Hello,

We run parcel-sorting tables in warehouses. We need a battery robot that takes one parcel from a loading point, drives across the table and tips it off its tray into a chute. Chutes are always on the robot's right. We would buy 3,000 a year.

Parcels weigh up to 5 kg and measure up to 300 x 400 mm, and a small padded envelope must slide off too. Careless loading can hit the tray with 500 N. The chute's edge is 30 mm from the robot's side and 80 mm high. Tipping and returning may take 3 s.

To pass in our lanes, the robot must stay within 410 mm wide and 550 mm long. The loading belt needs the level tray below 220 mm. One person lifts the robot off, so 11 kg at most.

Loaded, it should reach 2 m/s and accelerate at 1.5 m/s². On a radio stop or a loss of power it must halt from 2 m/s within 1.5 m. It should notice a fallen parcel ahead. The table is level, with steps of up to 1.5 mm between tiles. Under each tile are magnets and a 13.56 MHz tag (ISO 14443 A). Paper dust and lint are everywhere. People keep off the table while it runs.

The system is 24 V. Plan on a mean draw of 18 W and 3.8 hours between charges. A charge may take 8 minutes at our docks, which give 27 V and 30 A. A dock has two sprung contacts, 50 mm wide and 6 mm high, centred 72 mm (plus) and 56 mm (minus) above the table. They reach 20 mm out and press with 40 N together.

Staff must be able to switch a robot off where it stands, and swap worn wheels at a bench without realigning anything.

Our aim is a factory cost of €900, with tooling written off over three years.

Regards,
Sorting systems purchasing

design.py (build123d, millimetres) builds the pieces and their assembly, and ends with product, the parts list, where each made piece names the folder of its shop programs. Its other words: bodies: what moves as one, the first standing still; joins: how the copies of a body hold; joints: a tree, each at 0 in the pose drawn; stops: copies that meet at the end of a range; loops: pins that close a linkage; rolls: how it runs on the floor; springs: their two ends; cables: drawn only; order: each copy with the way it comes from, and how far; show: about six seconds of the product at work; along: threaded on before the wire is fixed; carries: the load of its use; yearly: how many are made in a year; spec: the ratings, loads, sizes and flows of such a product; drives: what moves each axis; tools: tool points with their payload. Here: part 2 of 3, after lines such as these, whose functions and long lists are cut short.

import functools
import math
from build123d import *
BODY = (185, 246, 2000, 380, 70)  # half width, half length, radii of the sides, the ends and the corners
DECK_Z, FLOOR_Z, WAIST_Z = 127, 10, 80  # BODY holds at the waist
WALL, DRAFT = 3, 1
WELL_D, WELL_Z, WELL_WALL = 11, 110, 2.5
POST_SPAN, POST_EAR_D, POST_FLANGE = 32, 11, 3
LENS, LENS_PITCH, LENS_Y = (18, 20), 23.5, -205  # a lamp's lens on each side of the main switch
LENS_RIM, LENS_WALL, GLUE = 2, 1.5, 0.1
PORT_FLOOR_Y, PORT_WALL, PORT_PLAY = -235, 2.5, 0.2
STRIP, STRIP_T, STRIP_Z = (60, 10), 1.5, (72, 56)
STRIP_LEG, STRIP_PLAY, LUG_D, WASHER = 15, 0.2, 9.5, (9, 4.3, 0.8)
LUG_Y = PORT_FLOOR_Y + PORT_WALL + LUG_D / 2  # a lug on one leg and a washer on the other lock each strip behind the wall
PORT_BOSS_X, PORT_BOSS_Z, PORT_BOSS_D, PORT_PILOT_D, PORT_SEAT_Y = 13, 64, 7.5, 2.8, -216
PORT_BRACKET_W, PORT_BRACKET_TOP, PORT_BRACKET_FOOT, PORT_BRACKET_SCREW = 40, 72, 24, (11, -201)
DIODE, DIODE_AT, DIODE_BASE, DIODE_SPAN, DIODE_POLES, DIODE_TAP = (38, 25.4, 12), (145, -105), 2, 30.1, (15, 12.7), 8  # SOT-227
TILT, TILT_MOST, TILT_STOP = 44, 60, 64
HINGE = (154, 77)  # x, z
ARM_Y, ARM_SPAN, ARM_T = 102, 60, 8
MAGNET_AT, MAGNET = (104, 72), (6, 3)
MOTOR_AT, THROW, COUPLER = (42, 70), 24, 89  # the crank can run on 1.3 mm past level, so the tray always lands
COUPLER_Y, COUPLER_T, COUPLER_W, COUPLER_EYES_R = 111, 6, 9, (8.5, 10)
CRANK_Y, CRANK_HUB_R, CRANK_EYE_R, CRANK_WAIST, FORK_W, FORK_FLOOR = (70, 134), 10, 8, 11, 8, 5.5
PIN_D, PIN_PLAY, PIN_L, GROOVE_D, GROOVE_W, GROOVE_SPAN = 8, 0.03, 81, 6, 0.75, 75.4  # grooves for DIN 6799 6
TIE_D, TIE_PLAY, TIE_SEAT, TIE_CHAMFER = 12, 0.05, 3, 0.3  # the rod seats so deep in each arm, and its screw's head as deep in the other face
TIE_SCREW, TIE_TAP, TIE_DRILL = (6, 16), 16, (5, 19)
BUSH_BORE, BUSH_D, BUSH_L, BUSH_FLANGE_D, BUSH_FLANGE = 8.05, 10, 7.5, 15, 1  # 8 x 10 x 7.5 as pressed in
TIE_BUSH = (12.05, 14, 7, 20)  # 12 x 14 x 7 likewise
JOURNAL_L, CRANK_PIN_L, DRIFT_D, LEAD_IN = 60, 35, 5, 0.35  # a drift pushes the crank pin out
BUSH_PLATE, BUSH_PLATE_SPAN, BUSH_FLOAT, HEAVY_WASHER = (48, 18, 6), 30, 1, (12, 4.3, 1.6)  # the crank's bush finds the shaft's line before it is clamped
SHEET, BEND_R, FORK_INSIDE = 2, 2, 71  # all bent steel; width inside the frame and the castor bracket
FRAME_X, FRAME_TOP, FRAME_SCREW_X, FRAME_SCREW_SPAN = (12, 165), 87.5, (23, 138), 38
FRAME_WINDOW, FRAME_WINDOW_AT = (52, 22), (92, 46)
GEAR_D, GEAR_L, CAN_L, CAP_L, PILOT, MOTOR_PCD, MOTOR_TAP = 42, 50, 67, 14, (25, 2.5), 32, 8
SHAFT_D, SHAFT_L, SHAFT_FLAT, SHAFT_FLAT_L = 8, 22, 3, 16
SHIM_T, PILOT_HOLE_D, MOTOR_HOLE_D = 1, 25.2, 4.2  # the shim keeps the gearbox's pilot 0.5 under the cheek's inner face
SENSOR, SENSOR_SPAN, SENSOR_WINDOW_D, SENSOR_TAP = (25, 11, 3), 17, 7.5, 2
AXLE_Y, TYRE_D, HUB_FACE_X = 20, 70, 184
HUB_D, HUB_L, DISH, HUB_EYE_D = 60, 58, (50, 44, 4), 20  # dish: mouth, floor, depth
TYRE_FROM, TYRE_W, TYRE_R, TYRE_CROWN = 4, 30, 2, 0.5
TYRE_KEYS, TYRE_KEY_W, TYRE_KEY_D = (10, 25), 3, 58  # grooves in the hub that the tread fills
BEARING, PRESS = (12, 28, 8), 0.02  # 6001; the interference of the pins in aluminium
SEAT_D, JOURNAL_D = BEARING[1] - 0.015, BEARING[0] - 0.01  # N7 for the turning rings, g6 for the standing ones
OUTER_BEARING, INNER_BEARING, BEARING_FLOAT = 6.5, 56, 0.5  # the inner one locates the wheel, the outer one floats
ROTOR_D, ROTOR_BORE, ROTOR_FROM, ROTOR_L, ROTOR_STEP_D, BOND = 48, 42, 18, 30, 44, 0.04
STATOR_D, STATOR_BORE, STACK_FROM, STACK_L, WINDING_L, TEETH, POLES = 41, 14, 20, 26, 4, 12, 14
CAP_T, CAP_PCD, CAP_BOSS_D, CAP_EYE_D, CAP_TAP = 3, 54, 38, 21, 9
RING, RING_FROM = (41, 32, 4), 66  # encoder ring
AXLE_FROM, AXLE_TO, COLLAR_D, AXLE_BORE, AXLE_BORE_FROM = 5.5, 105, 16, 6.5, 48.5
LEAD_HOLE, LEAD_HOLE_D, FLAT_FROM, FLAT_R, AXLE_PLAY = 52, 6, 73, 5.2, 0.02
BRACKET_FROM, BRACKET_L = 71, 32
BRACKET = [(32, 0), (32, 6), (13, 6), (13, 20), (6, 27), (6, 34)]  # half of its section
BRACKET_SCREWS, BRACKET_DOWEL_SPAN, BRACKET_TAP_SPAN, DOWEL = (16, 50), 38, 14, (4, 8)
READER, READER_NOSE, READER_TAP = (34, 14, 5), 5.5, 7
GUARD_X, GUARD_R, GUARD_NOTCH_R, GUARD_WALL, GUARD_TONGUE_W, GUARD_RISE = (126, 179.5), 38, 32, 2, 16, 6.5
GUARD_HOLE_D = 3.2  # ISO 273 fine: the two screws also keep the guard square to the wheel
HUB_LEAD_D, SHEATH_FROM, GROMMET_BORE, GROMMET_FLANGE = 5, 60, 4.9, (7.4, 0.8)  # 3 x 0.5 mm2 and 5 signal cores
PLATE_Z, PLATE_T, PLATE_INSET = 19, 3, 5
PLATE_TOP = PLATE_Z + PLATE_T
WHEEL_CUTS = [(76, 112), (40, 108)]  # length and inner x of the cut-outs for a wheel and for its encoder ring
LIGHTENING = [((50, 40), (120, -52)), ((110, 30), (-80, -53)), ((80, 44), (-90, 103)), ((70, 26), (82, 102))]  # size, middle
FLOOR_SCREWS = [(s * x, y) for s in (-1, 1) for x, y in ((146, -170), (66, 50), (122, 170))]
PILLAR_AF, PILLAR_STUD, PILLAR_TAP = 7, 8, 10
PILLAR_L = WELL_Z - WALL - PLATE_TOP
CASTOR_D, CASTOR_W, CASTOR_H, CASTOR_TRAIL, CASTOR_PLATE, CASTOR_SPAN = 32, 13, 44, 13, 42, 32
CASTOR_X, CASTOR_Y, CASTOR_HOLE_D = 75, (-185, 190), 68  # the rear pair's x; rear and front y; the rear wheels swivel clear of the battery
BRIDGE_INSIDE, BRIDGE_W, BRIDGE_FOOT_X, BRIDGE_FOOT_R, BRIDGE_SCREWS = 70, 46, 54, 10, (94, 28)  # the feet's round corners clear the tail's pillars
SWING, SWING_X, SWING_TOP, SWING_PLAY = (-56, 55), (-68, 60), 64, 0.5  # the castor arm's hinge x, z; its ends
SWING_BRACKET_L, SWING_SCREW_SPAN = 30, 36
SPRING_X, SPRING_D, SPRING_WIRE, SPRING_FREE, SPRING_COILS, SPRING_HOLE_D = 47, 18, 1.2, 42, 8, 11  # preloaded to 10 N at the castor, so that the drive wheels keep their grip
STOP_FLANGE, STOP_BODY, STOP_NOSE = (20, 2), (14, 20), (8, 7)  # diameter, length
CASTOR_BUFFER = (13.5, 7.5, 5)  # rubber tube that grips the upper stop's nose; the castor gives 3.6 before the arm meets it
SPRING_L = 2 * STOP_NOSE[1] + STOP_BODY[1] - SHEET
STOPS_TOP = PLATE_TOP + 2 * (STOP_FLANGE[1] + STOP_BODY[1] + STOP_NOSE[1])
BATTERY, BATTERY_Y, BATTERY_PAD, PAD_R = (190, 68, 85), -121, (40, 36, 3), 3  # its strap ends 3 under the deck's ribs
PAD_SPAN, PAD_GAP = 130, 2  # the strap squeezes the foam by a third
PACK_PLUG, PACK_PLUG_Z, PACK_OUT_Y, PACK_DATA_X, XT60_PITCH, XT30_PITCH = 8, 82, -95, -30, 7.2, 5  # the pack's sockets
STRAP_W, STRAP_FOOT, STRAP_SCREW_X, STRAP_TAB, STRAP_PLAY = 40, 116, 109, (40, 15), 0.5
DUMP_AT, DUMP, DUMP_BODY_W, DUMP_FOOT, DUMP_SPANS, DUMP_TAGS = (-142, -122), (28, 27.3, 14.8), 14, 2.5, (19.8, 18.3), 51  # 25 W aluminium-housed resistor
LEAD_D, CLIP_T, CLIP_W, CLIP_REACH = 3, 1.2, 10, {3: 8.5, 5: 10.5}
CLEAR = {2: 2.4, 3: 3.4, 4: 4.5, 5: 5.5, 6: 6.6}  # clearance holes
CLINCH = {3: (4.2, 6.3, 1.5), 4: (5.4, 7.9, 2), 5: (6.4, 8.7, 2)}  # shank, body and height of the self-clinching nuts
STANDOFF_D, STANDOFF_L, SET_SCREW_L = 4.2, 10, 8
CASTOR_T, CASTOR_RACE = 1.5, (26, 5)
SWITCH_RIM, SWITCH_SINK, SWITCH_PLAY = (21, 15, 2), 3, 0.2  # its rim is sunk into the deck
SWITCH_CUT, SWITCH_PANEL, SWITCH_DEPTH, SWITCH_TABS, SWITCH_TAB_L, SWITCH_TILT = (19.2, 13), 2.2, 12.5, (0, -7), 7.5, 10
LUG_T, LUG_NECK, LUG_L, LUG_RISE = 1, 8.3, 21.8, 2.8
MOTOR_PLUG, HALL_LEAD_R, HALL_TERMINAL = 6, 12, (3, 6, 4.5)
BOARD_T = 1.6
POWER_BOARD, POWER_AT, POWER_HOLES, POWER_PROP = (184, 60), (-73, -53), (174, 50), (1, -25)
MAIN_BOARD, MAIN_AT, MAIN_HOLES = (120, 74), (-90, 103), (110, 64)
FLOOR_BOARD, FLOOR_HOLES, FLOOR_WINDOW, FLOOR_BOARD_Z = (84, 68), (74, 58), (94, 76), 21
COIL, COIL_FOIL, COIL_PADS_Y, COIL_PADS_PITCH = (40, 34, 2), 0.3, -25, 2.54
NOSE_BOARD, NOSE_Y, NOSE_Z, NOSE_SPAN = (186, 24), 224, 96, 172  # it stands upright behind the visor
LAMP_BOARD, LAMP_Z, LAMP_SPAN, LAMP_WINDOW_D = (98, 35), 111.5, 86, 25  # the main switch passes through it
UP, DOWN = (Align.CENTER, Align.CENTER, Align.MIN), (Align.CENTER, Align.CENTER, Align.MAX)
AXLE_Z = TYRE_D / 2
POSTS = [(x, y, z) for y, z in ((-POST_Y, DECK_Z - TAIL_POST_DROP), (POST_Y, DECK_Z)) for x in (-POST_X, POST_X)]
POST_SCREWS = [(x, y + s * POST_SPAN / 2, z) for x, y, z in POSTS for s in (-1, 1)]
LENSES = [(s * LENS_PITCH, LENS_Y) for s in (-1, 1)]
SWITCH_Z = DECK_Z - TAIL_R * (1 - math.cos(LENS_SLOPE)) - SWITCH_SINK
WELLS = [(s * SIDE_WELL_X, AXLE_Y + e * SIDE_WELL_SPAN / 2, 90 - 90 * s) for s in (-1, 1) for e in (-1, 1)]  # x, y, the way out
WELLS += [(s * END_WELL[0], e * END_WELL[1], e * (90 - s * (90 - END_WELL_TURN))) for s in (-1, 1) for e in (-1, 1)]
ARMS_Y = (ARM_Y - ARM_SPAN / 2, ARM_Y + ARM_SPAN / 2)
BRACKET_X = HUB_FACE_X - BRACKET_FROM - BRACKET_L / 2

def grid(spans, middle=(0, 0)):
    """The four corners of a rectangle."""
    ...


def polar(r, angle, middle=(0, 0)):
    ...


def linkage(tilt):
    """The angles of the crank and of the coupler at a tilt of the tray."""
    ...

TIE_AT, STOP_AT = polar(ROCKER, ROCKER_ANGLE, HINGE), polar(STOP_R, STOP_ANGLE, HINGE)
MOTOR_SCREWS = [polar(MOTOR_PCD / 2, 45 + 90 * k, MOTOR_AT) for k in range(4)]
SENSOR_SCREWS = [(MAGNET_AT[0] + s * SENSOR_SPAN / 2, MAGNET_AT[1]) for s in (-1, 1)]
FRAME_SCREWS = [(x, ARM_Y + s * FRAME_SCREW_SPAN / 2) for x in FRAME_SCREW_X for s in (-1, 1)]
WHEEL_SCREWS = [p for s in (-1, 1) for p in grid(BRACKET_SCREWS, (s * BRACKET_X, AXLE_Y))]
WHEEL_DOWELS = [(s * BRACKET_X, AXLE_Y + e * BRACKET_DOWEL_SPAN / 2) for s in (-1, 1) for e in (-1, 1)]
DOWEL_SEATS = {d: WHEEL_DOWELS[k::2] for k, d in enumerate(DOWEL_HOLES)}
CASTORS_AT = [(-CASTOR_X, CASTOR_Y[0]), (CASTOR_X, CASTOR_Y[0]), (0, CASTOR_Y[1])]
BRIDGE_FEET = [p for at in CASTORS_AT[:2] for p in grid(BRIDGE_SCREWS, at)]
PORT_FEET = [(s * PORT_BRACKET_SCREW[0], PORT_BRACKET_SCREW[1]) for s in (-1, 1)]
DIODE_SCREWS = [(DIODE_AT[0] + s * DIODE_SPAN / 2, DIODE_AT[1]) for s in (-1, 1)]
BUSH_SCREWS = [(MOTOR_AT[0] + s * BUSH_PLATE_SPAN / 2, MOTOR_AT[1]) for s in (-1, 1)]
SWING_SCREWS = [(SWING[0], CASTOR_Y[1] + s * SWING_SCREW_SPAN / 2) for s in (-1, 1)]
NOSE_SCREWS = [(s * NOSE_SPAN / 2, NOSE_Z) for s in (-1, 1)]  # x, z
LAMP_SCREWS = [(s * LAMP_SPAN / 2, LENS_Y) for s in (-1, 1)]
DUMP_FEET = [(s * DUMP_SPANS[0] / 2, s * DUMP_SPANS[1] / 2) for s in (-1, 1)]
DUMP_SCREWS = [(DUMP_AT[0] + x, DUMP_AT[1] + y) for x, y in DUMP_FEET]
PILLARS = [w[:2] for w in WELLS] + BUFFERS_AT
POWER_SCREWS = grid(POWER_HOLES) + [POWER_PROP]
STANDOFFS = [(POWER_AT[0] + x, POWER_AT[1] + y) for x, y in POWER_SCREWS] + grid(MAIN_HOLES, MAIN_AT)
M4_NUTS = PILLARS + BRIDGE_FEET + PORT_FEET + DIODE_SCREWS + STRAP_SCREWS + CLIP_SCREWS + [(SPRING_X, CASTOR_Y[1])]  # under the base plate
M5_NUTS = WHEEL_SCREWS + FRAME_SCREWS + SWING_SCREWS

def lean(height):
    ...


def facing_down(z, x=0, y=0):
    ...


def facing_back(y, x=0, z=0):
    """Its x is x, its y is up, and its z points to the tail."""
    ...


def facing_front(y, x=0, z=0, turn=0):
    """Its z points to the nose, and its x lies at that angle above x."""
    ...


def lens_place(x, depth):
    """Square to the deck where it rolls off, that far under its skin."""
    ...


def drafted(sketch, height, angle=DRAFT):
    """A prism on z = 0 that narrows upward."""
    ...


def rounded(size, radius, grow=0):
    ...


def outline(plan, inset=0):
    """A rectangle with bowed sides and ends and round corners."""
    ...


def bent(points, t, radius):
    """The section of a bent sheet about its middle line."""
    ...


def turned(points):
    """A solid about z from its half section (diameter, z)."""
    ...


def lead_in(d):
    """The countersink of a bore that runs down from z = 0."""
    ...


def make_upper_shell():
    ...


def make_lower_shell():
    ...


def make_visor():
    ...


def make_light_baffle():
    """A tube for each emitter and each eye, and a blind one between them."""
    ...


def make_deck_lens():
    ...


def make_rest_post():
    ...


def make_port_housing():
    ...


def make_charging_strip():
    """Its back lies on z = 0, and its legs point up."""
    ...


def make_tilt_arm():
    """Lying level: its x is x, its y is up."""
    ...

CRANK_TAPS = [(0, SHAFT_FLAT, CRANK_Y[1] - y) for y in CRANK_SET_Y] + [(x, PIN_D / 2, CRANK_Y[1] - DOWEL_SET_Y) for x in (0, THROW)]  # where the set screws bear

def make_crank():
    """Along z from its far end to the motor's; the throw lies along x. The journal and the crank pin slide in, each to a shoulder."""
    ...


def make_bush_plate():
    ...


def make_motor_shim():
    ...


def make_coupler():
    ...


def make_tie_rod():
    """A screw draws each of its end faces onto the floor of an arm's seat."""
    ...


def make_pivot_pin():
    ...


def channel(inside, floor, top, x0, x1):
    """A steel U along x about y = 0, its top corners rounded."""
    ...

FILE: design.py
def make_tilt_frame():
    """About the arms' middle plane; the motor bolts to its rear cheek."""
    with BuildPart() as frame:
        add(channel(FORK_INSIDE, PLATE_TOP, FRAME_TOP, *FRAME_X))
        with Locations(*[(x, y - ARM_Y, PLATE_TOP) for x, y in FRAME_SCREWS]):
            Cylinder(CLEAR[5] / 2, SHEET, align=UP, mode=Mode.SUBTRACT)
        with BuildSketch(Plane.XZ):
            with Locations(HINGE, STOP_AT):
                Circle(PIN_D / 2)
            with Locations(FRAME_WINDOW_AT):
                RectangleRounded(*FRAME_WINDOW, 6)
        extrude(amount=FORK_INSIDE, both=True, mode=Mode.SUBTRACT)
        with BuildSketch(Plane.XZ):  # flange of a 42 mm planetary gear motor
            with Locations(MOTOR_AT):
                Circle(PILOT_HOLE_D / 2)
            with Locations(*MOTOR_SCREWS):
                Circle(MOTOR_HOLE_D / 2)
        extrude(amount=FORK_INSIDE, mode=Mode.SUBTRACT)
        with BuildSketch(Plane.XZ):  # the crank's bush and its plate's nuts, the driver's way to the motor's screws, and the level sensor
            for points, d in (([MOTOR_AT], BUSH_D + 2 * BUSH_FLOAT), (BUSH_SCREWS, CLINCH[4][0]), (MOTOR_SCREWS, 8.2), ([MAGNET_AT], SENSOR_WINDOW_D), (SENSOR_SCREWS, SENSOR_TAP)):
                with Locations(*points):
                    Circle(d / 2)
        extrude(amount=-FORK_INSIDE, mode=Mode.SUBTRACT)
        with Locations(*[facing_front(FORK_INSIDE / 2 + SHEET, *p) for p in (HINGE, STOP_AT)]):
            add(lead_in(PIN_D), mode=Mode.SUBTRACT)
    return frame.part


# ---- Hub motors: z runs inward from the hub's face, and y is up ----


def hub_section():
    seat, rotor = OUTER_BEARING + BEARING[2], ROTOR_D + BOND
    outside = [(DISH[0], 0), (HUB_D - 2, 0), (HUB_D, 1), (HUB_D, HUB_L - 0.4), (HUB_D - 0.8, HUB_L)]
    inside = [(rotor + 0.8, HUB_L), (rotor, HUB_L - 0.4), (rotor, ROTOR_FROM), (ROTOR_STEP_D, ROTOR_FROM), (ROTOR_STEP_D, seat)]
    inside += [(SEAT_D + 1, seat), (SEAT_D, seat - 0.5), (SEAT_D, OUTER_BEARING), (HUB_EYE_D, OUTER_BEARING)]  # 6001 seat
    return outside + inside + [(HUB_EYE_D, DISH[2]), (DISH[1], DISH[2])]


CAP_SCREWS = [polar(CAP_PCD / 2, 45 + 90 * k) for k in range(4)]


def tyre_keys():
    return [turned([(TYRE_KEY_D, z), (HUB_D, z), (HUB_D, z + TYRE_KEY_W), (TYRE_KEY_D, z + TYRE_KEY_W)]) for z in TYRE_KEYS]


def make_wheel_hub():
    with BuildPart() as hub:
        add(turned(hub_section()))
        add(tyre_keys(), mode=Mode.SUBTRACT)
        with Locations(*[(*p, HUB_L) for p in CAP_SCREWS]):  # M3
            Cylinder(1.5, CAP_TAP, align=DOWN, mode=Mode.SUBTRACT)
            Cylinder(1.25, CAP_TAP + 2, align=DOWN, mode=Mode.SUBTRACT)
    return hub.part


def make_tyre():
    edge, ends = TYRE_D / 2 - TYRE_CROWN, (TYRE_FROM, TYRE_FROM + TYRE_W)
    with BuildPart() as tyre:
        with BuildSketch(Plane.XZ) as section:
            with BuildLine():
                ThreePointArc((edge, ends[0]), (TYRE_D / 2, sum(ends) / 2), (edge, ends[1]))
                Polyline((edge, ends[1]), (HUB_D / 2, ends[1]), (HUB_D / 2, ends[0]), (edge, ends[0]))
            make_face()
            fillet(section.vertices().group_by(Axis.X)[-1], TYRE_R)
        revolve(axis=Axis.Z)
        add(tyre_keys())
    return tyre.part


def cap_section():
    back, end, seat = HUB_L + CAP_T, RING_FROM + RING[2], INNER_BEARING + BEARING[2]
    front = [(SEAT_D + 1, INNER_BEARING), (ROTOR_D - 1, INNER_BEARING), (ROTOR_D, INNER_BEARING + 0.5), (ROTOR_D, HUB_L), (HUB_D, HUB_L)]
    rear = [(HUB_D, back), (CAP_BOSS_D, back), (CAP_BOSS_D, RING_FROM), (RING[1] - BOND, RING_FROM), (RING[1] - BOND, end - 0.5), (RING[1] - BOND - 1, end)]
    return front + rear + [(CAP_EYE_D, end), (CAP_EYE_D, seat), (SEAT_D, seat), (SEAT_D, INNER_BEARING + 0.5)]  # 6001 seat


def make_hub_cap():
    with BuildPart() as cap:
        add(turned(cap_section()))
        with Locations(*[(*p, HUB_L) for p in CAP_SCREWS]):
            Cylinder(3.2 / 2, CAP_T, align=UP, mode=Mode.SUBTRACT)
    return cap.part


def axle_section():
    d, shoulder, collar = JOURNAL_D, OUTER_BEARING + BEARING[2] + BEARING_FLOAT, STACK_FROM + STACK_L
    nose = [(d - 1, AXLE_FROM), (d, AXLE_FROM + 0.5), (d, shoulder), (STATOR_BORE - BOND, shoulder), (STATOR_BORE - BOND, collar), (COLLAR_D, collar)]  # 6001 seats
    step, tail = INNER_BEARING + BEARING[2] + 1, BEARING[0] - AXLE_PLAY
    return nose + [(COLLAR_D, INNER_BEARING), (d, INNER_BEARING), (d, step), (tail, step), (tail, AXLE_TO - 0.5), (tail - 1, AXLE_TO)]


def make_axle():
    with BuildPart() as axle:
        add(turned([(0, AXLE_FROM), *axle_section(), (AXLE_BORE, AXLE_TO), (AXLE_BORE, AXLE_BORE_FROM), (0, AXLE_BORE_FROM - 0.18 * AXLE_BORE)]))
        with Locations((FLAT_R, 0, FLAT_FROM)):
            Box(COLLAR_D, COLLAR_D, AXLE_TO, align=(Align.MIN, Align.CENTER, Align.MIN), mode=Mode.SUBTRACT)
        with Locations(Location((0, 0, LEAD_HOLE), (0, 90, 0))):
            Cylinder(LEAD_HOLE_D / 2, COLLAR_D, align=UP, mode=Mode.SUBTRACT)
    return axle.part


SPACER_L = BRACKET_FROM - INNER_BEARING - BEARING[2]
SPACER_BORE = BEARING[0] + 0.2


def make_axle_spacer():
    with BuildPart() as spacer:
        Cylinder(COLLAR_D / 2, SPACER_L, align=UP)
        Cylinder(SPACER_BORE / 2, SPACER_L, align=UP, mode=Mode.SUBTRACT)
    return spacer.part


BRACKET_TAPS = (-BRACKET_TAP_SPAN / 2, BRACKET_TAP_SPAN / 2)


def bracket_section():
    with BuildSketch() as section:
        Polygon(*BRACKET, *[(-y, z) for y, z in BRACKET[::-1]], align=None)
        fillet(section.vertices(), 1)
    return section.sketch


def make_wheel_bracket():
    """It stands on z = 0, with the axle along x and the set screws at -y."""
    height, foot, top = AXLE_Z - PLATE_TOP, BRACKET[1][1], BRACKET[-1][1]
    with BuildPart() as bracket:
        with BuildSketch(Plane.YZ):
            add(bracket_section())
            with Locations((0, height)):
                Circle(BEARING[0] / 2, mode=Mode.SUBTRACT)
        extrude(amount=BRACKET_L / 2, both=True)
        with Locations(*grid(BRACKET_SCREWS)):
            Cylinder(CLEAR[5] / 2, foot, align=UP, mode=Mode.SUBTRACT)
        with GridLocations(0, BRACKET_DOWEL_SPAN, 1, 2):
            Cylinder((DOWEL[0] - PRESS) / 2, foot, align=UP, mode=Mode.SUBTRACT)
        with Locations(*[Location((x, 0, height), (90, 0, 0)) for x in BRACKET_TAPS]):  # M5
            Cylinder(2.5, BRACKET[2][0], align=UP, mode=Mode.SUBTRACT)
        with Locations(*[(x, 0, top) for x in BRACKET_TAPS]):  # M3
            Cylinder(1.5, READER_TAP, align=DOWN, mode=Mode.SUBTRACT)
            Cylinder(1.25, READER_TAP + 2, align=DOWN, mode=Mode.SUBTRACT)
    return bracket.part


READER_TOP = PLATE_TOP + BRACKET[-1][1] + READER[2]


def vault(r, x0):
    """A round arch over the axle from x0 outward; its legs flare down to the base plate."""
    spring = polar(r, DRAFT, (0, AXLE_Z))
    toe = spring[0] + lean(spring[1] - PLATE_TOP)
    with BuildPart() as arch:
        with BuildSketch(Plane.YZ.offset(x0 - WALL)):
            with BuildLine():
                CenterArc((0, AXLE_Z), r, DRAFT, 180 - 2 * DRAFT)
                Polyline((-spring[0], spring[1]), (-toe, PLATE_TOP), (toe, PLATE_TOP), spring)
            make_face()
        extrude(amount=BODY[0] - x0 + WALL, dir=(1, 0, 0))
        with Locations(((x0 + GUARD_X[1]) / 2, 0, PLATE_TOP)):
            add(drafted(rounded((GUARD_X[1] - x0, 4 * r), 1), 2 * r), mode=Mode.INTERSECT)
    return arch.part


def guard_ramp(lift=0):
    """All that lies under the guard's tongue, which climbs from the reader over the cap's screws."""
    tip, knee, root = BRACKET_X - BRACKET_TAP_SPAN, BRACKET_X + BRACKET_L / 2 - 1.4 * lift, GUARD_X[0] + 2 * GUARD_WALL
    low, high = READER_TOP + lift, READER_TOP + GUARD_RISE + lift
    with BuildPart() as ramp:
        with BuildSketch(Plane.XZ):
            Polygon((tip, PLATE_TOP), (root, PLATE_TOP), (root, high), (knee + lift + GUARD_RISE, high), (knee + lift, low), (tip, low), align=None)
        extrude(amount=GUARD_TONGUE_W, both=True)
        with Locations((root, 0, PLATE_TOP)):
            add(drafted(rounded((2 * (root - tip), GUARD_TONGUE_W), 4), DECK_Z), mode=Mode.INTERSECT)
    return ramp.part


def make_wheel_guard():
    """Over the right wheel, about the axle's y. It stands on the base plate, and the reader's screws hold its tongue."""
    with BuildPart() as guard:
        add(vault(GUARD_R + GUARD_WALL, GUARD_X[0]))
        add(guard_ramp(GUARD_WALL))
        add([vault(GUARD_R, GUARD_X[0] + GUARD_WALL), vault(GUARD_NOTCH_R, GUARD_X[0] - GUARD_WALL), guard_ramp()], mode=Mode.SUBTRACT)
        with Locations(*[(BRACKET_X + x, 0, READER_TOP) for x in BRACKET_TAPS]):
            Cylinder(GUARD_HOLE_D / 2, GUARD_WALL, align=UP, mode=Mode.SUBTRACT)
    return guard.part


# ---- Chassis ----


def make_base_plate():
    with BuildPart() as plate:
        with BuildSketch() as sketch:
            add(outline(BODY, PLATE_INSET))
            for length, x in WHEEL_CUTS:
                with Locations(*[(s * (x + length), AXLE_Y) for s in (-1, 1)]):
                    RectangleRounded(2 * length, length, 3, mode=Mode.SUBTRACT)
            for size, middle in [(FLOOR_WINDOW, (0, AXLE_Y)), *LIGHTENING]:
                with Locations(middle):
                    RectangleRounded(*size, 5, mode=Mode.SUBTRACT)
            holes = [(CASTORS_AT, CASTOR_HOLE_D), (DUMP_SCREWS, CLINCH[3][0]), (M4_NUTS + FLOOR_SCREWS, CLINCH[4][0]), (M5_NUTS, CLINCH[5][0]), (STANDOFFS, STANDOFF_D)]
            for points, d in holes:
                with Locations(*points):
                    Circle(d / 2, mode=Mode.SUBTRACT)
        extrude(amount=PLATE_T)
        for d, points in DOWEL_SEATS.items():
            with Locations(*[(*p, PLATE_T) for p in points]):
                Cylinder(d / 2, PLATE_T, align=DOWN, mode=Mode.SUBTRACT)
                add(lead_in(d), mode=Mode.SUBTRACT)
    return plate.part


def hat(inside, under, foot_x):
    """The section of a hat on the base plate, across x."""
    x, low, high = (inside + SHEET) / 2, PLATE_TOP + SHEET / 2, under + SHEET / 2
    return Plane.XZ * bent([(-foot_x, low), (-x, low), (-x, high), (x, high), (x, low), (foot_x, low)], SHEET, BEND_R)


def make_rear_bridge():
    """About a rear castor's swivel."""
    with BuildPart() as bridge:
        extrude(hat(BRIDGE_INSIDE, CASTOR_H, BRIDGE_FOOT_X), amount=BRIDGE_W / 2, both=True)
        tips = bridge.edges().filter_by(Axis.Z).group_by(Axis.X)
        fillet(tips[0] + tips[-1], BRIDGE_FOOT_R)
        for spans, d in ((BRIDGE_SCREWS, CLEAR[4]), ((CASTOR_SPAN, CASTOR_SPAN), CLINCH[4][0])):
            with Locations(*grid(spans)):
                Cylinder(d / 2, CASTOR_H + SHEET, align=UP, mode=Mode.SUBTRACT)
    return bridge.part


def make_port_bracket():
    seat, low = PORT_SEAT_Y + SHEET / 2, PLATE_TOP + SHEET / 2
    with BuildPart() as bracket:
        extrude(Plane.YZ * bent([(PORT_SEAT_Y + PORT_BRACKET_FOOT, low), (seat, low), (seat, PORT_BRACKET_TOP)], SHEET, BEND_R), amount=PORT_BRACKET_W / 2, both=True)
        fillet(bracket.edges().filter_by(Axis.Y).group_by(Axis.Z)[-1], 4)
        with Locations(*[(*p, low) for p in PORT_FEET]):
            Cylinder(CLEAR[4] / 2, SHEET, mode=Mode.SUBTRACT)
        with Locations(*[facing_back(seat, s * PORT_BOSS_X, PORT_BOSS_Z) for s in (-1, 1)]):
            Cylinder(2, SHEET, mode=Mode.SUBTRACT)
    return bracket.part


def make_castor_arm():
    """About the front castor's swivel."""
    with BuildPart() as arm:
        add(channel(FORK_INSIDE - 2 * (SHEET + SWING_PLAY), CASTOR_H, SWING_TOP, *SWING_X))
        for points, d in ((grid((CASTOR_SPAN, CASTOR_SPAN)), CLINCH[4][0]), ([(SPRING_X, 0)], SPRING_HOLE_D)):
            with Locations(*points):
                Cylinder(d / 2, SWING_TOP, align=UP, mode=Mode.SUBTRACT)
        with Locations(facing_back(0, *SWING)):
            Cylinder(BUSH_BORE / 2, FORK_INSIDE, mode=Mode.SUBTRACT)
    return arm.part


def make_castor_bracket():
    with BuildPart() as bracket:
        add(channel(FORK_INSIDE, PLATE_TOP, SWING_TOP, SWING[0] - SWING_BRACKET_L / 2, SWING[0] + SWING_BRACKET_L / 2))
        with Locations(*[(x, y - CASTOR_Y[1], PLATE_TOP) for x, y in SWING_SCREWS]):
            Cylinder(CLEAR[5] / 2, SHEET, align=UP, mode=Mode.SUBTRACT)
        with Locations(facing_back(0, *SWING)):
            Cylinder(PIN_D / 2, 2 * FORK_INSIDE, mode=Mode.SUBTRACT)
        with Locations(facing_front(FORK_INSIDE / 2 + SHEET, *SWING)):
            add(lead_in(PIN_D), mode=Mode.SUBTRACT)
    return bracket.part


def stop_section():
    body = STOP_FLANGE[1] + STOP_BODY[1]
    return [(STOP_FLANGE[0], 0), STOP_FLANGE, (STOP_BODY[0], STOP_FLANGE[1]), (STOP_BODY[0], body), (STOP_NOSE[0], body), (STOP_NOSE[0], body + STOP_NOSE[1])]


def make_spring_stop():
    """Two stand nose to nose: the arm rests on the lower one's shoulder, and the upper one seats the spring and the buffer."""
    with BuildPart() as stop:
        add(turned([(CLEAR[4], 0), *stop_section(), (CLEAR[4], stop_section()[-1][1])]))
    return stop.part


def make_castor_spring():
    with BuildPart() as spring:
        Cylinder(SPRING_D / 2, SPRING_L, align=UP)
        Cylinder(SPRING_D / 2 - SPRING_WIRE, SPRING_L, align=UP, mode=Mode.SUBTRACT)
    return spring.part


def make_castor_buffer():
    with BuildPart() as buffer:
        Cylinder(CASTOR_BUFFER[0] / 2, CASTOR_BUFFER[2], align=UP)
        Cylinder(CASTOR_BUFFER[1] / 2, CASTOR_BUFFER[2], align=UP, mode=Mode.SUBTRACT)
    return buffer.part


BATTERY_Z = PLATE_TOP + PAD_GAP
STRAP_Z = BATTERY_Z + BATTERY[2] + PAD_GAP


def make_battery_strap():
    y, high = (BATTERY[1] + SHEET) / 2 + STRAP_PLAY, STRAP_Z + SHEET / 2
    with BuildPart() as strap:
        extrude(hat(BATTERY[0] + 2 * STRAP_PLAY, STRAP_Z, STRAP_FOOT), amount=STRAP_W / 2, both=True)
        extrude(Plane.YZ * bent([(-y, STRAP_Z - STRAP_TAB[1]), (-y, high), (y, high), (y, STRAP_Z - STRAP_TAB[1])], SHEET, BEND_R), amount=STRAP_TAB[0] / 2, both=True)
        fillet([e for e in strap.edges().filter_by(Axis.Z) if e.center().Z > STRAP_Z], 8)
        with GridLocations(2 * STRAP_SCREW_X, 0, 2, 1):
            Cylinder(CLEAR[4] / 2, STRAP_Z, align=UP, mode=Mode.SUBTRACT)
    return strap.part


def make_battery_pad():
    with BuildPart() as pad:
        extrude(rounded(BATTERY_PAD[:2], PAD_R), amount=BATTERY_PAD[2])
    return pad.part


def board(size, holes, d):
    with BuildPart() as bare:
        with BuildSketch():
            RectangleRounded(*size, 2)
            with Locations(*holes):
                Circle(d / 2, mode=Mode.SUBTRACT)
        extrude(amount=BOARD_T)
    return bare.part


def make_power_board():
    return board(POWER_BOARD, POWER_SCREWS, 3.2)


def make_main_board():
    return board(MAIN_BOARD, grid(MAIN_HOLES), 3.2)


def make_floor_board():
    return board(FLOOR_BOARD, grid(FLOOR_HOLES), 3.2)


def make_nose_board():
    return board(NOSE_BOARD, [(x, 0) for x, _ in NOSE_SCREWS], 3.2)


def make_lamp_board():
    with BuildPart() as bare:
        add(board(LAMP_BOARD, [(x, 0) for x, _ in LAMP_SCREWS], 3.2))
        Cylinder(LAMP_WINDOW_D / 2, BOARD_T, align=UP, mode=Mode.SUBTRACT)
    return bare.part


# ---- Bought parts ----

BUTTON_HEADS = {4: (7.6, 2.2, 2.5), 5: (9.5, 2.75, 3), 6: (10.5, 3.3, 4)}  # diameter, height, key
CAP_HEADS = {3: (5.5, 3, 2.5), 4: (7, 4, 3), 5: (8.5, 5, 4)}
PAN_HEADS = {2: (4, 1.6), 2.9: (5.5, 2.4), 3: (5.6, 2.4), 3.5: (6.6, 2.9)}


def hexagon(across, height):
    with BuildPart() as prism:
        with BuildSketch():
            RegularPolygon(across / 2, 6, major_radius=False)
        extrude(amount=height)
    return prism.part


def ring(d, bore, height):
    return turned([(bore, 0), (d, 0), (d, height), (bore, height)])


def socket_screw(section, key):
    top = section[-1][1]
    with BuildPart() as screw:
        add(turned(section))
        with Locations(facing_down(top)):
            add(hexagon(key, 0.55 * key), mode=Mode.SUBTRACT)
    return screw.part


def shank(d, length):
    return [(0, -length), (0.78 * d, -length), (d, 0.12 * d - length)]


def make_button_screw(d, length):
    head, high, key = BUTTON_HEADS[d]
    return socket_screw(shank(d, length) + [(d, 0), (head, 0), (head, 0.15 * high), (0.9 * head, 0.4 * high), (0.68 * head, 0.78 * high), (0.42 * head, high), (0, high)], key)


def make_cap_screw(d, length):
    head, high, key = CAP_HEADS[d]
    return socket_screw(shank(d, length) + [(d, 0), (head, 0), (head, 0.9 * high), (0.9 * head, high), (0, high)], key)


def make_sunk_screw(length):
    return socket_screw(shank(4, length) + [(4, -2.48), (8.96, 0), (0, 0)], 2.5)


def make_set_screw():
    return socket_screw(shank(5, SET_SCREW_L) + [(5, 0), (0, 0)], 2.5)


def make_pan_screw(d, length):
    head, high = PAN_HEADS[d]
    tip = shank(d, length) if d in CLEAR else [(0, -length), (0.2 * d, -length), (d, 0.8 * d - length)]
    with BuildPart() as screw:
        add(turned(tip + [(d, 0), (head, 0), (head, 0.5 * high), (0.62 * head, high), (0, high)]))
        with Locations((0, 0, high)), PolarLocations(0, 2, angular_range=180):
            Box(0.5 * head, 0.12 * head, high, mode=Mode.SUBTRACT)
    return screw.part


def make_lug_nut():
    with BuildPart() as nut:
        add(hexagon(7, 3.2))
        add(turned([(0, 3.2), (6.6, 3.2), (5.6, 5), (0, 5)]))
        Cylinder(2, 5, align=UP, mode=Mode.SUBTRACT)
    return nut.part


def make_clinch_nut(d):
    neck, body, high = CLINCH[d]
    return turned([(d, -0.9), (neck, -0.9), (neck, 0), (body, 0), (body, high), (d, high)])


def make_standoff():
    return ring(STANDOFF_D, 3, STANDOFF_L)


def make_pillar():
    with BuildPart() as pillar:
        add(hexagon(PILLAR_AF, PILLAR_L))
        Cylinder(2, PILLAR_STUD, align=DOWN)
        with Locations((0, 0, PILLAR_L)):
            Cylinder(2, PILLAR_TAP, align=DOWN, mode=Mode.SUBTRACT)
    return pillar.part


def make_dowel(d, length):
    return turned([(0, 0), (0.8 * d, 0), (d, 0.1 * d), (d, length - 0.1 * d), (0.8 * d, length), (0, length)])


def make_e_clip():
    """Its mouth opens toward x."""
    with BuildPart() as clip:
        add(ring(2 * GROOVE_D, GROOVE_D, 0.7))
        Box(2 * GROOVE_D, 0.88 * GROOVE_D, 0.7, align=(Align.MIN, Align.CENTER, Align.MIN), mode=Mode.SUBTRACT)
    return clip.part


def make_bush(bore, d, length, flange):
    body = BUSH_FLANGE - length
    return turned([(bore, body), (d - 0.6, body), (d, body + 0.8), (d, 0), (flange, 0), (flange, BUSH_FLANGE), (bore, BUSH_FLANGE)])


def raceway(play):
    land, middle = 17.1 + 2 * play, BEARING[2] / 2
    return [(land, 0), (land, middle - 1.6 + play), (land - 1.6, middle - 0.8 + play), (land - 1.6, middle + 0.8 - play), (land, middle + 1.6 - play), (land, BEARING[2])]


def make_inner_ring():
    return turned([(BEARING[0], 0), *raceway(0), (BEARING[0], BEARING[2])])


def make_outer_ring():
    return turned([(BEARING[1], 0), (BEARING[1], BEARING[2]), *raceway(0.1)[::-1]])


def make_magnet():
    return turned([(0, 0), (MAGNET[0], 0), MAGNET, (0, MAGNET[1])])


def make_stator_stack():
    with BuildPart() as stack:
        with BuildSketch():
            Circle(STATOR_D / 2)
            with PolarLocations(STATOR_D / 2, TEETH, 180 / TEETH):
                Rectangle(3, 2, mode=Mode.SUBTRACT)
            with PolarLocations(0, TEETH):
                Polygon(*coil_slot(), align=None, mode=Mode.SUBTRACT)
            Circle(STATOR_BORE / 2, mode=Mode.SUBTRACT)
        extrude(amount=STACK_L)
    return stack.part

def coil_slot():
    half = 180 / TEETH
    return [polar(10, half - 4), polar(19, half - 9), polar(19, half + 9), polar(10, half + 4)]


def make_windings():
    with BuildPart() as windings:
        with Locations((0, 0, -WINDING_L), (0, 0, STACK_L)):
            add(ring(STATOR_D - 2, COLLAR_D + 3, WINDING_L))
        with BuildSketch():
            with PolarLocations(0, TEETH):
                Polygon(*coil_slot(), align=None)
        extrude(amount=STACK_L)
    return windings.part


def make_hall_board():
    """The lead's cores are soldered to the terminal behind its notch."""
    with BuildPart() as hall:
        add(ring(STATOR_D - 2, COLLAR_D + 3, 1.2))
        Box(HALL_LEAD_R, GROMMET_FLANGE[0], 1.2, align=(Align.MIN, Align.CENTER, Align.MIN), mode=Mode.SUBTRACT)
        with Locations((HALL_LEAD_R, 0)):
            Box(*HALL_TERMINAL, align=(Align.MIN, Align.CENTER, Align.MIN))
    return hall.part


def make_grommet():
    """Its flange lies on z = 0."""
    wall = (AXLE_BORE - COLLAR_D) / 2
    return turned([(GROMMET_BORE, wall), (LEAD_HOLE_D + 0.2, wall), (LEAD_HOLE_D + 0.2, 0), (GROMMET_FLANGE[0], 0), GROMMET_FLANGE, (GROMMET_BORE, GROMMET_FLANGE[1])])


def make_rotor():
    with BuildPart() as rotor:
        add(ring(ROTOR_D, ROTOR_BORE, ROTOR_L))
        with PolarLocations(ROTOR_BORE / 2, POLES):  # the gaps between its magnets
            Box(3, 1, ROTOR_L, align=UP, mode=Mode.SUBTRACT)
    return rotor.part


def make_encoder_ring():
    return ring(*RING)


def make_encoder_reader():
    """As it lies on the wheel bracket, its nose toward x."""
    with BuildPart() as reader:
        with BuildSketch():
            with Locations((BRACKET_L / 2 + READER_NOSE - READER[0] / 2, 0)):
                RectangleRounded(*READER[:2], 1.5)
            with Locations(*[(x, 0) for x in BRACKET_TAPS]):
                Circle(CLEAR[3] / 2, mode=Mode.SUBTRACT)
        extrude(amount=READER[2])
    return reader.part


GEAR_TAPS = [(x - MOTOR_AT[0], z - MOTOR_AT[1]) for x, z in MOTOR_SCREWS]


def make_gearbox():
    """Its face lies on z = 0, and its shaft points up."""
    with BuildPart() as gearbox:
        Cylinder(GEAR_D / 2, GEAR_L, align=DOWN)
        chamfer(gearbox.edges().filter_by(GeomType.CIRCLE), 0.5)
        Cylinder(PILOT[0] / 2, PILOT[1], align=UP)
        Cylinder(SHAFT_D / 2 + 0.05, 2 * MOTOR_TAP, mode=Mode.SUBTRACT)
        with Locations(*GEAR_TAPS):
            Cylinder(2, MOTOR_TAP, align=DOWN, mode=Mode.SUBTRACT)
    return gearbox.part


def make_tilt_motor():
    """The encoder's cap has a socket toward x."""
    can, end = -GEAR_L - CAN_L, -GEAR_L - CAN_L - CAP_L
    with BuildPart() as motor:
        add(turned([(0, end), (GEAR_D - 5, end), (GEAR_D - 3, end + 1), (GEAR_D - 3, can), (GEAR_D - 0.2, can), (GEAR_D - 0.2, -GEAR_L), (0, -GEAR_L)]))
        with Locations((GEAR_D / 2, 0, can - CAP_L / 2)):
            Box(2 * MOTOR_PLUG, 13, 7)
    return motor.part


def make_motor_shaft():
    """Its flat faces x."""
    with BuildPart() as shaft:
        add(turned([(0, 1 - MOTOR_TAP), (SHAFT_D, 1 - MOTOR_TAP), (SHAFT_D, SHAFT_L - 0.5), (SHAFT_D - 1, SHAFT_L), (0, SHAFT_L)]))
        with Locations((SHAFT_FLAT, 0, SHAFT_L)):
            Box(SHAFT_D, SHAFT_D, SHAFT_FLAT_L, align=(Align.MIN, Align.CENTER, Align.MAX), mode=Mode.SUBTRACT)
    return shaft.part


def make_level_sensor():
    with BuildPart() as sensor:
        with BuildSketch():
            RectangleRounded(*SENSOR[:2], 2)
            with GridLocations(SENSOR_SPAN, 0, 2, 1):
                Circle(CLEAR[SENSOR_TAP] / 2, mode=Mode.SUBTRACT)
        extrude(amount=SENSOR[2])
    return sensor.part


def make_castor_plate():
    """Its top lies on z = 0."""
    crown = CASTOR_T + CASTOR_RACE[1]
    with BuildPart() as plate:
        with BuildSketch():
            RectangleRounded(CASTOR_PLATE, CASTOR_PLATE, 4)
            with Locations(*grid((CASTOR_SPAN, CASTOR_SPAN))):
                Circle(CLEAR[4] / 2, mode=Mode.SUBTRACT)
        extrude(amount=-CASTOR_T)
        add(turned([(0, -CASTOR_T), (CASTOR_RACE[0] - 6, -CASTOR_T), (CASTOR_RACE[0] - 2, -4), (6, -4), (6, -crown - CASTOR_T - 0.1), (9, -crown - CASTOR_T - 0.1), (7, -crown - 3), (0, -crown - 3)][::-1]))
    return plate.part


CASTOR_AXLE = facing_back(0, -CASTOR_TRAIL, CASTOR_D / 2 - CASTOR_H)


def make_castor_fork():
    """Its wheel trails at -x."""
    crown, y = -CASTOR_T - CASTOR_RACE[1], (CASTOR_W + 2 + CASTOR_T) / 2
    axle = (-CASTOR_TRAIL, CASTOR_D / 2 - CASTOR_H)
    with BuildPart() as fork:
        with BuildSketch(Plane.XZ):
            with Locations(axle):
                Circle(5)
            Polygon((-CASTOR_RACE[0] / 2, crown), polar(5, 175, axle), polar(5, -45, axle), (CASTOR_RACE[0] / 2, crown - 3), (CASTOR_RACE[0] / 2, crown), align=None)
        extrude(amount=y + CASTOR_T / 2, both=True)
        with Locations((0, 0, crown - CASTOR_T)):
            Box(2 * CASTOR_D, CASTOR_W + 2, CASTOR_H, align=DOWN, mode=Mode.SUBTRACT)
        add(turned([(0, crown), (CASTOR_RACE[0], crown), (CASTOR_RACE[0] - 2, -4.1), (0, -4.1)]))
        Cylinder(3.1, CASTOR_H, align=DOWN, mode=Mode.SUBTRACT)
        with Locations(CASTOR_AXLE):
            Cylinder(2, 2 * y + 2 * CASTOR_T)
    return fork.part


def make_castor_wheel():
    with BuildPart() as wheel:
        with Locations(CASTOR_AXLE):
            Cylinder(CASTOR_D / 2, CASTOR_W)
            fillet(wheel.edges().filter_by(GeomType.CIRCLE), 2)
            Cylinder(5, CASTOR_W + 1.6)
            Cylinder(2.05, 2 * CASTOR_W, mode=Mode.SUBTRACT)
    return wheel.part


def make_battery():
    """With its sockets: XT60 for the charge, XT30 for the load, and one for its data."""
    with BuildPart() as pack:
        Box(*BATTERY, align=UP)
        fillet(pack.edges(), 3)
        with Locations((0, -BATTERY[1] / 2, PORT_BOSS_Z - BATTERY_Z)):
            Box(16, 2 * PACK_PLUG, 8)
        with Locations((-BATTERY[0] / 2, PACK_OUT_Y - BATTERY_Y, PACK_PLUG_Z - BATTERY_Z)):
            Box(2 * PACK_PLUG, 6, 11)
        with Locations((PACK_DATA_X, BATTERY[1] / 2, PACK_PLUG_Z - BATTERY_Z)):
            Box(10, 2 * PACK_PLUG, 5)
    return pack.part


def make_switch_housing():
    """Its rim lies on z = 0, and its tabs point down."""
    end = SWITCH_CUT[0] / 2 - 0.2
    with BuildPart() as housing:
        extrude(rounded(SWITCH_RIM[:2], 1), amount=SWITCH_RIM[2])
        Box(SWITCH_CUT[0] - 0.3, SWITCH_CUT[1] - 0.3, SWITCH_DEPTH, align=DOWN)
        with BuildSketch(Plane.XZ):  # snap wedges
            Polygon((end, -2.2), (end, -8), (end + 0.75, -2.9), align=None)
            mirror(about=Plane.YZ)
        extrude(amount=3, both=True)
        with Locations((0, 0, -8)):
            Box(SWITCH_CUT[0] - 2.3, SWITCH_CUT[1] - 1.7, SWITCH_DEPTH, align=UP, mode=Mode.SUBTRACT)
        with Locations(facing_back(0, 0, SWITCH_RIM[2] / 2)):
            Cylinder(0.65, SWITCH_CUT[1] - 0.8, mode=Mode.SUBTRACT)
        with Locations(*[(x, 0, -SWITCH_DEPTH) for x in SWITCH_TABS]):
            Box(0.8, 4.8, SWITCH_TAB_L, align=DOWN)
    return housing.part


def make_switch_rocker():
    """About its pivot, which lies along y."""
    r = SWITCH_CUT[0] / 2 - 1.3
    with BuildPart() as rocker:
        with BuildSketch(Plane.XZ):
            Circle(r)
            Polygon((0, 1.3), (-r, 2.8), (-r, -2), (r, -2), (r, 2.8), align=None, mode=Mode.INTERSECT)
        extrude(amount=SWITCH_CUT[1] / 2 - 1, both=True)
        Cylinder(0.6, SWITCH_CUT[1] - 0.9, rotation=(90, 0, 0))
    return rocker.part


def make_ring_lug():
    """Its lead leaves along x."""
    with BuildPart() as lug:
        with BuildSketch():
            Circle(LUG_D / 2)
            Rectangle(LUG_NECK + 1, 4.8, align=(Align.MIN, Align.CENTER))
            Circle(4.3 / 2, mode=Mode.SUBTRACT)
        extrude(amount=LUG_T)
        with Locations(Location((LUG_NECK, 0, LUG_RISE), (0, 90, 0))):
            add(turned([(0, 0), (6.7, 0), (6.7, LUG_L - LUG_NECK), (5.6, LUG_L - LUG_NECK), (5.6, 6), (0, 6)]))
    return lug.part


def make_charge_diode():
    with BuildPart() as diode:
        extrude(rounded(DIODE[:2], 3), amount=DIODE[2] - 3)
        with BuildSketch(Plane.XY.offset(DIODE_BASE)):  # the bays of its two screws
            with GridLocations(DIODE[0], 0, 2, 1):
                SlotCenterToCenter(DIODE[0] - DIODE_SPAN, 8.2)
        extrude(amount=DIODE[2], mode=Mode.SUBTRACT)
        with GridLocations(DIODE_SPAN, 0, 2, 1):
            Cylinder(4.2 / 2, DIODE_BASE, align=UP, mode=Mode.SUBTRACT)
        with Locations(*[(*p, DIODE[2]) for p in grid(DIODE_POLES)]):
            Box(7, 8, 3, align=DOWN)
            Cylinder(2, DIODE_TAP, align=DOWN, mode=Mode.SUBTRACT)
    return diode.part


def make_dump_resistor():
    """It lies along y, with a solder tag at each end."""
    width, length, high = DUMP
    with BuildPart() as resistor:
        Box(DUMP_BODY_W, length, high, align=UP)
        chamfer(resistor.edges().filter_by(Axis.Y).group_by(Axis.Z)[-1], 3)
        with BuildSketch():
            with Locations(*DUMP_FEET):
                RectangleRounded(width - DUMP_SPANS[0], length - DUMP_SPANS[1], 1)
                Circle(3.2 / 2, mode=Mode.SUBTRACT)
        extrude(amount=DUMP_FOOT)
        with Locations(facing_back(0, 0, high / 2)):
            Cylinder(1.5, DUMP_TAGS)
    return resistor.part


def make_p_clip(d):
    """The lead runs along y, and the screw lies toward x."""
    r = d / 2 + CLIP_T
    with BuildPart() as clip:
        with BuildSketch(Plane.XZ):
            with Locations((0, r)):
                Circle(r)
            Rectangle(CLIP_REACH[d] + CLIP_W / 2, 2 * CLIP_T, align=(Align.MIN, Align.MIN))
            with Locations((0, r)):
                Circle(d / 2, mode=Mode.SUBTRACT)
        extrude(amount=CLIP_W / 2, both=True)
        fillet(clip.edges().filter_by(Axis.Z).group_by(Axis.X)[-1], 4)
        with Locations((CLIP_REACH[d], 0)):
            Cylinder(4.4 / 2, 2 * CLIP_T, align=UP, mode=Mode.SUBTRACT)
    return clip.part


def make_reader_coil():
    """Its ferrite foil lies on the board, and screens the winding from the tracks."""
    with BuildPart() as coil:
        add(ring(*COIL))
        Cylinder(COIL[0] / 2, COIL_FOIL, align=UP)
    return coil.part


# ---- Places ----

CRANK_ANGLE, COUPLER_ANGLE = linkage(TILT)
CRANK_PIN = polar(THROW, CRANK_ANGLE, MOTOR_AT)
TIPPED = Location((HINGE[0], 0, HINGE[1]), (0, TILT, 0)) * Location((-HINGE[0], 0, -HINGE[1]))
SIDES = [Location((0, AXLE_Y, 0), (0, 0, 180)), Location((0, AXLE_Y, 0))]  # left, right
HUBS = [side * Location(Plane((HUB_FACE_X, 0, AXLE_Z), (0, -1, 0), (-1, 0, 0))) for side in SIDES]
BRACKETS = [side * Location((BRACKET_X, 0, PLATE_TOP)) for side in SIDES]
CHEEKS_Y = (ARM_Y - FORK_INSIDE / 2, ARM_Y + FORK_INSIDE / 2)  # their inner faces
MOTOR_Y, SENSOR_Y = CHEEKS_Y[0] - SHEET - SHIM_T, CHEEKS_Y[1] + SHEET
PINS = [(HINGE[0], ARM_Y, HINGE[1]), (STOP_AT[0], ARM_Y, STOP_AT[1]), (SWING[0], CASTOR_Y[1], SWING[1])]
CASTORS = [Location((*p, CASTOR_H), (0, 0, 90)) for p in CASTORS_AT]
LUGS = [Location(Plane((s * STRIP[0] / 2, LUG_Y, z), (0, 1, 0), (s, 0, 0))) for s, z in zip((1, -1), STRIP_Z)]
KEEPERS = [Location(Plane((s * STRIP[0] / 2, LUG_Y, z), (0, 1, 0), (s, 0, 0))) for s, z in zip((-1, 1), STRIP_Z)]
DIODE_LUGS = [Location((*p, PLATE_TOP + DIODE[2]), -90) for p in grid(DIODE_POLES, DIODE_AT)[:2]]  # cathode, anode
SWITCH = Location((0, LENS_Y, SWITCH_Z), 90)
NOSE_PLACE = facing_front(NOSE_Y - BOARD_T, 0, NOSE_Z, 180)
COUPLER_FROM = COUPLER_Y - BUSH_L / 2 + BUSH_FLANGE


def up(z, x=0, y=0):
    return Location((x, y, z))


if __name__ == "__main__":
    CRANK = facing_back(CRANK_Y[1], *MOTOR_AT) * Rot(0, 0, CRANK_ANGLE)
    GEAR_MOTOR = facing_front(MOTOR_Y, *MOTOR_AT, 180)
    post, lens, strip, arm, pin, stop, pad = (f() for f in (make_rest_post, make_deck_lens, make_charging_strip, make_tilt_arm, make_pivot_pin, make_spring_stop, make_battery_pad))
    m4x8, m4x10, m5x8 = make_button_screw(4, 8), make_button_screw(4, 10), make_button_screw(5, 8)
    m4_nut, bush, set_screw, tapping = make_clinch_nut(4), make_bush(BUSH_BORE, BUSH_D, BUSH_L, BUSH_FLANGE_D), make_set_screw(), make_pan_screw(2.9, 9.5)
    assembly = Compound(children=[
        Location() * make_upper_shell(),  # Upper shell-1
        Location() * make_lower_shell(),  # Lower shell-1
        Location() * make_visor(),  # Visor-1
        Location() * make_light_baffle(),  # Light baffle-1
        *[lens_place(x, WALL + GLUE) * lens for x, _ in LENSES],  # Deck lens
        *[Location(p) * post for p in POSTS],  # Rest post
        *[Location(p) * up(POST_FLANGE) * tapping for p in POST_SCREWS],  # Post screw
        *[up(WELL_Z, x, y) * m4x10 for x, y, _ in WELLS],  # Shell screw
        *[facing_down(PLATE_Z - WALL, *p) * m4x10 for p in FLOOR_SCREWS],  # Floor screw
        Location() * make_port_housing(),  # Port housing-1
        *[facing_front(PORT_FLOOR_Y, 0, z) * strip for z in STRIP_Z],  # Charging strip
        *[place * make_ring_lug() for place in LUGS + DIODE_LUGS],  # Ring lug
        *[place * ring(*WASHER) for place in KEEPERS],  # Keeper washer
        *[place * up(t) * m4x10 for places, t in ((LUGS, LUG_T), (KEEPERS, WASHER[2])) for place in places],  # Lug screw
        *[place * facing_down(-STRIP_T) * make_lug_nut() for place in LUGS + KEEPERS],  # Lug nut
        *[facing_front(PORT_SEAT_Y + SHEET, s * PORT_BOSS_X, PORT_BOSS_Z) * make_pan_screw(3.5, 9.5) for s in (-1, 1)],  # Port screw
        Location() * make_port_bracket(),  # Port bracket-1
        *[up(PLATE_TOP + SHEET, *p) * m4x8 for p in PORT_FEET],  # Port bracket screw
        up(PLATE_TOP, *DIODE_AT) * make_charge_diode(),  # Charge diode-1
        *[place * m4x8 for place in [up(PLATE_TOP + DIODE_BASE, *p) for p in DIODE_SCREWS] + [lug * up(LUG_T) for lug in DIODE_LUGS]],  # Diode screw
        up(PLATE_TOP, *DUMP_AT) * make_dump_resistor(),  # Dump resistor-1
        *[up(PLATE_TOP + DUMP_FOOT, *p) * make_cap_screw(3, 10) for p in DUMP_SCREWS],  # Resistor screw
        up(PLATE_Z) * make_base_plate(),  # Base plate-1
        *[facing_down(PLATE_Z, *p) * make_clinch_nut(3) for p in DUMP_SCREWS],  # Plate nut M3
        *[facing_down(PLATE_Z, *p) * m4_nut for p in M4_NUTS],  # Plate nut M4
        *[facing_down(PLATE_Z, *p) * make_clinch_nut(5) for p in M5_NUTS],  # Plate nut M5
        *[up(PLATE_TOP, *p) * m4_nut for p in FLOOR_SCREWS],  # Floor nut
        *[up(PLATE_Z, *p) * make_standoff() for p in STANDOFFS],  # Standoff
        *[up(PLATE_TOP, *p) * make_pillar() for p in PILLARS],  # Pillar
        *[hub * make_wheel_hub() for hub in HUBS],  # Wheel hub
        *[hub * make_tyre() for hub in HUBS],  # Tyre
        *[hub * make_hub_cap() for hub in HUBS],  # Hub cap
        *[hub * up(HUB_L + CAP_T, *p) * make_cap_screw(3, 10) for hub in HUBS for p in CAP_SCREWS],  # Cap screw
        *[hub * up(z) * make_outer_ring() for hub in HUBS for z in (OUTER_BEARING, INNER_BEARING)],  # Bearing outer ring
        *[hub * up(z) * make_inner_ring() for hub in HUBS for z in (OUTER_BEARING, INNER_BEARING)],  # Bearing inner ring
        *[hub * up(ROTOR_FROM) * make_rotor() for hub in HUBS],  # Hub motor rotor
        *[hub * up(STACK_FROM) * make_stator_stack() for hub in HUBS],  # Hub motor stator
        *[hub * up(STACK_FROM) * make_windings() for hub in HUBS],  # Hub motor windings
        *[hub * up(STACK_FROM + STACK_L + WINDING_L) * make_hall_board() for hub in HUBS],  # Hub motor Hall board
        *[hub * up(RING_FROM) * make_encoder_ring() for hub in HUBS],  # Encoder ring
        *[hub * make_axle() for hub in HUBS],  # Axle
        *[hub * Location((COLLAR_D / 2, 0, LEAD_HOLE), (0, 90, 0)) * make_grommet() for hub in HUBS],  # Lead grommet
        *[hub * up(BRACKET_FROM - SPACER_L) * make_axle_spacer() for hub in HUBS],  # Axle spacer
        *[place * make_wheel_bracket() for place in BRACKETS],  # Wheel bracket
        *[place * facing_back(-FLAT_R - SET_SCREW_L, x, AXLE_Z - PLATE_TOP) * set_screw for place in BRACKETS for x in BRACKET_TAPS],  # Axle set screw
        *[place * up(BRACKET[-1][1]) * make_encoder_reader() for place in BRACKETS],  # Encoder reader
        *[side * make_wheel_guard() for side in SIDES],  # Wheel guard
        *[side * up(READER_TOP + GUARD_WALL, BRACKET_X + x) * make_cap_screw(3, 12) for side in SIDES for x in BRACKET_TAPS],  # Reader screw
        *[up(PLATE_TOP + BRACKET[1][1], *p) * make_cap_screw(5, 12) for p in WHEEL_SCREWS],  # Bracket screw
        *[up(PLATE_TOP + BRACKET[1][1] - DOWEL[1], *p) * make_dowel(*DOWEL) for p in WHEEL_DOWELS],  # Bracket dowel
        *[up(0, *p) * make_rear_bridge() for p in CASTORS_AT[:2]],  # Rear bridge
        *[up(PLATE_TOP + SHEET, *p) * m4x8 for p in BRIDGE_FEET],  # Bridge screw
        up(0, 0, CASTOR_Y[1]) * make_castor_bracket(),  # Castor bracket-1
        up(0, 0, CASTOR_Y[1]) * make_castor_arm(),  # Castor arm-1
        up(PLATE_TOP, SPRING_X, CASTOR_Y[1]) * stop,  # Spring stop-1
        facing_down(STOPS_TOP, SPRING_X, CASTOR_Y[1]) * stop,  # Spring stop-2
        facing_down(STOPS_TOP - STOP_FLANGE[1] - STOP_BODY[1], SPRING_X, CASTOR_Y[1]) * make_castor_buffer(),  # Castor buffer-1
        up(CASTOR_H + SHEET, SPRING_X, CASTOR_Y[1]) * make_castor_spring(),  # Castor spring-1
        up(STOPS_TOP, SPRING_X, CASTOR_Y[1]) * make_cap_screw(4, 65),  # Spring bolt-1
        *[place * make_castor_plate() for place in CASTORS],  # Castor plate
        *[place * make_castor_fork() for place in CASTORS],  # Castor fork
        *[place * make_castor_wheel() for place in CASTORS],  # Castor wheel
        *[place * facing_down(-CASTOR_T, *p) * m4x8 for place in CASTORS for p in grid((CASTOR_SPAN, CASTOR_SPAN))],  # Castor screw
        *[place * up(SHEET, *p) * m4_nut for place in CASTORS for p in grid((CASTOR_SPAN, CASTOR_SPAN))],  # Castor nut
        up(0, 0, ARM_Y) * make_tilt_frame(),  # Tilt frame-1
        *[up(PLATE_TOP + SHEET, *p) * m5x8 for p in FRAME_SCREWS + SWING_SCREWS],  # Frame screw
        *[facing_back(y, x, z) * pin for x, y, z in PINS],  # Pivot pin
        *[face(y + s * GROOVE_SPAN / 2, x, z) * Rot(0, 0, s * 90) * make_e_clip() for x, y, z in PINS for face, s in ((facing_back, -1), (facing_front, 1))],  # E-clip
        GEAR_MOTOR * make_motor_shim(),  # Motor shim-1
        GEAR_MOTOR * make_gearbox(),  # Tilt gearbox-1
        GEAR_MOTOR * make_tilt_motor(),  # Tilt motor-1
        facing_front(MOTOR_Y, *MOTOR_AT, CRANK_ANGLE + 90) * make_motor_shaft(),  # Tilt motor shaft-1
        *[facing_front(CHEEKS_Y[0], *p) * m4x10 for p in MOTOR_SCREWS],  # Motor screw
        CRANK * make_crank(),  # Crank-1
        *[CRANK * facing_front(y + SET_SCREW_L, x, z) * set_screw for x, y, z in CRANK_TAPS],  # Crank set screw
        facing_back(CRANK_Y[1], *CRANK_PIN) * make_dowel(PIN_D, CRANK_PIN_L),  # Crank pin-1
        facing_front(CRANK_Y[0] + SHAFT_FLAT_L, *MOTOR_AT) * make_dowel(PIN_D, JOURNAL_L),  # Crank journal-1
        facing_front(SENSOR_Y, *MOTOR_AT) * make_bush_plate(),  # Bush plate-1
        facing_front(SENSOR_Y + BUSH_PLATE[2], *MOTOR_AT) * bush,  # Crank bush-1
        *[facing_front(SENSOR_Y + BUSH_PLATE[2], *p) * ring(*HEAVY_WASHER) for p in BUSH_SCREWS],  # Bush plate washer
        *[facing_front(SENSOR_Y + BUSH_PLATE[2] + HEAVY_WASHER[2], *p) * make_button_screw(4, 12) for p in BUSH_SCREWS],  # Bush plate screw
        *[facing_back(CHEEKS_Y[1], *p) * m4_nut for p in BUSH_SCREWS],  # Bush plate nut
        facing_front(COUPLER_FROM, *CRANK_PIN, COUPLER_ANGLE) * make_coupler(),  # Coupler-1
        facing_back(COUPLER_FROM, *CRANK_PIN) * bush,  # Coupler bush-1
        facing_back(COUPLER_FROM, *polar(COUPLER, COUPLER_ANGLE, CRANK_PIN)) * make_bush(*TIE_BUSH),  # Tie bush-1
        *[TIPPED * facing_back(y) * arm for y in ARMS_Y],  # Tilt arm
        *[face(y + s * ARM_T / 2, *HINGE) * bush for y, face, s in zip(ARMS_Y, (facing_back, facing_front), (-1, 1))],  # Hinge bush
        TIPPED * facing_back(ARM_Y, *TIE_AT) * make_tie_rod(),  # Tie rod-1
        *[TIPPED * face(y + s * (ARM_T / 2 - TIE_SEAT), *TIE_AT) * make_button_screw(*TIE_SCREW) for y, face, s in zip(ARMS_Y, (facing_back, facing_front), (-1, 1))],  # Tie screw
        TIPPED * facing_back(ARMS_Y[1] + ARM_T / 2, *MAGNET_AT) * make_magnet(),  # Level magnet-1
        facing_front(SENSOR_Y, *MAGNET_AT) * make_level_sensor(),  # Level sensor-1
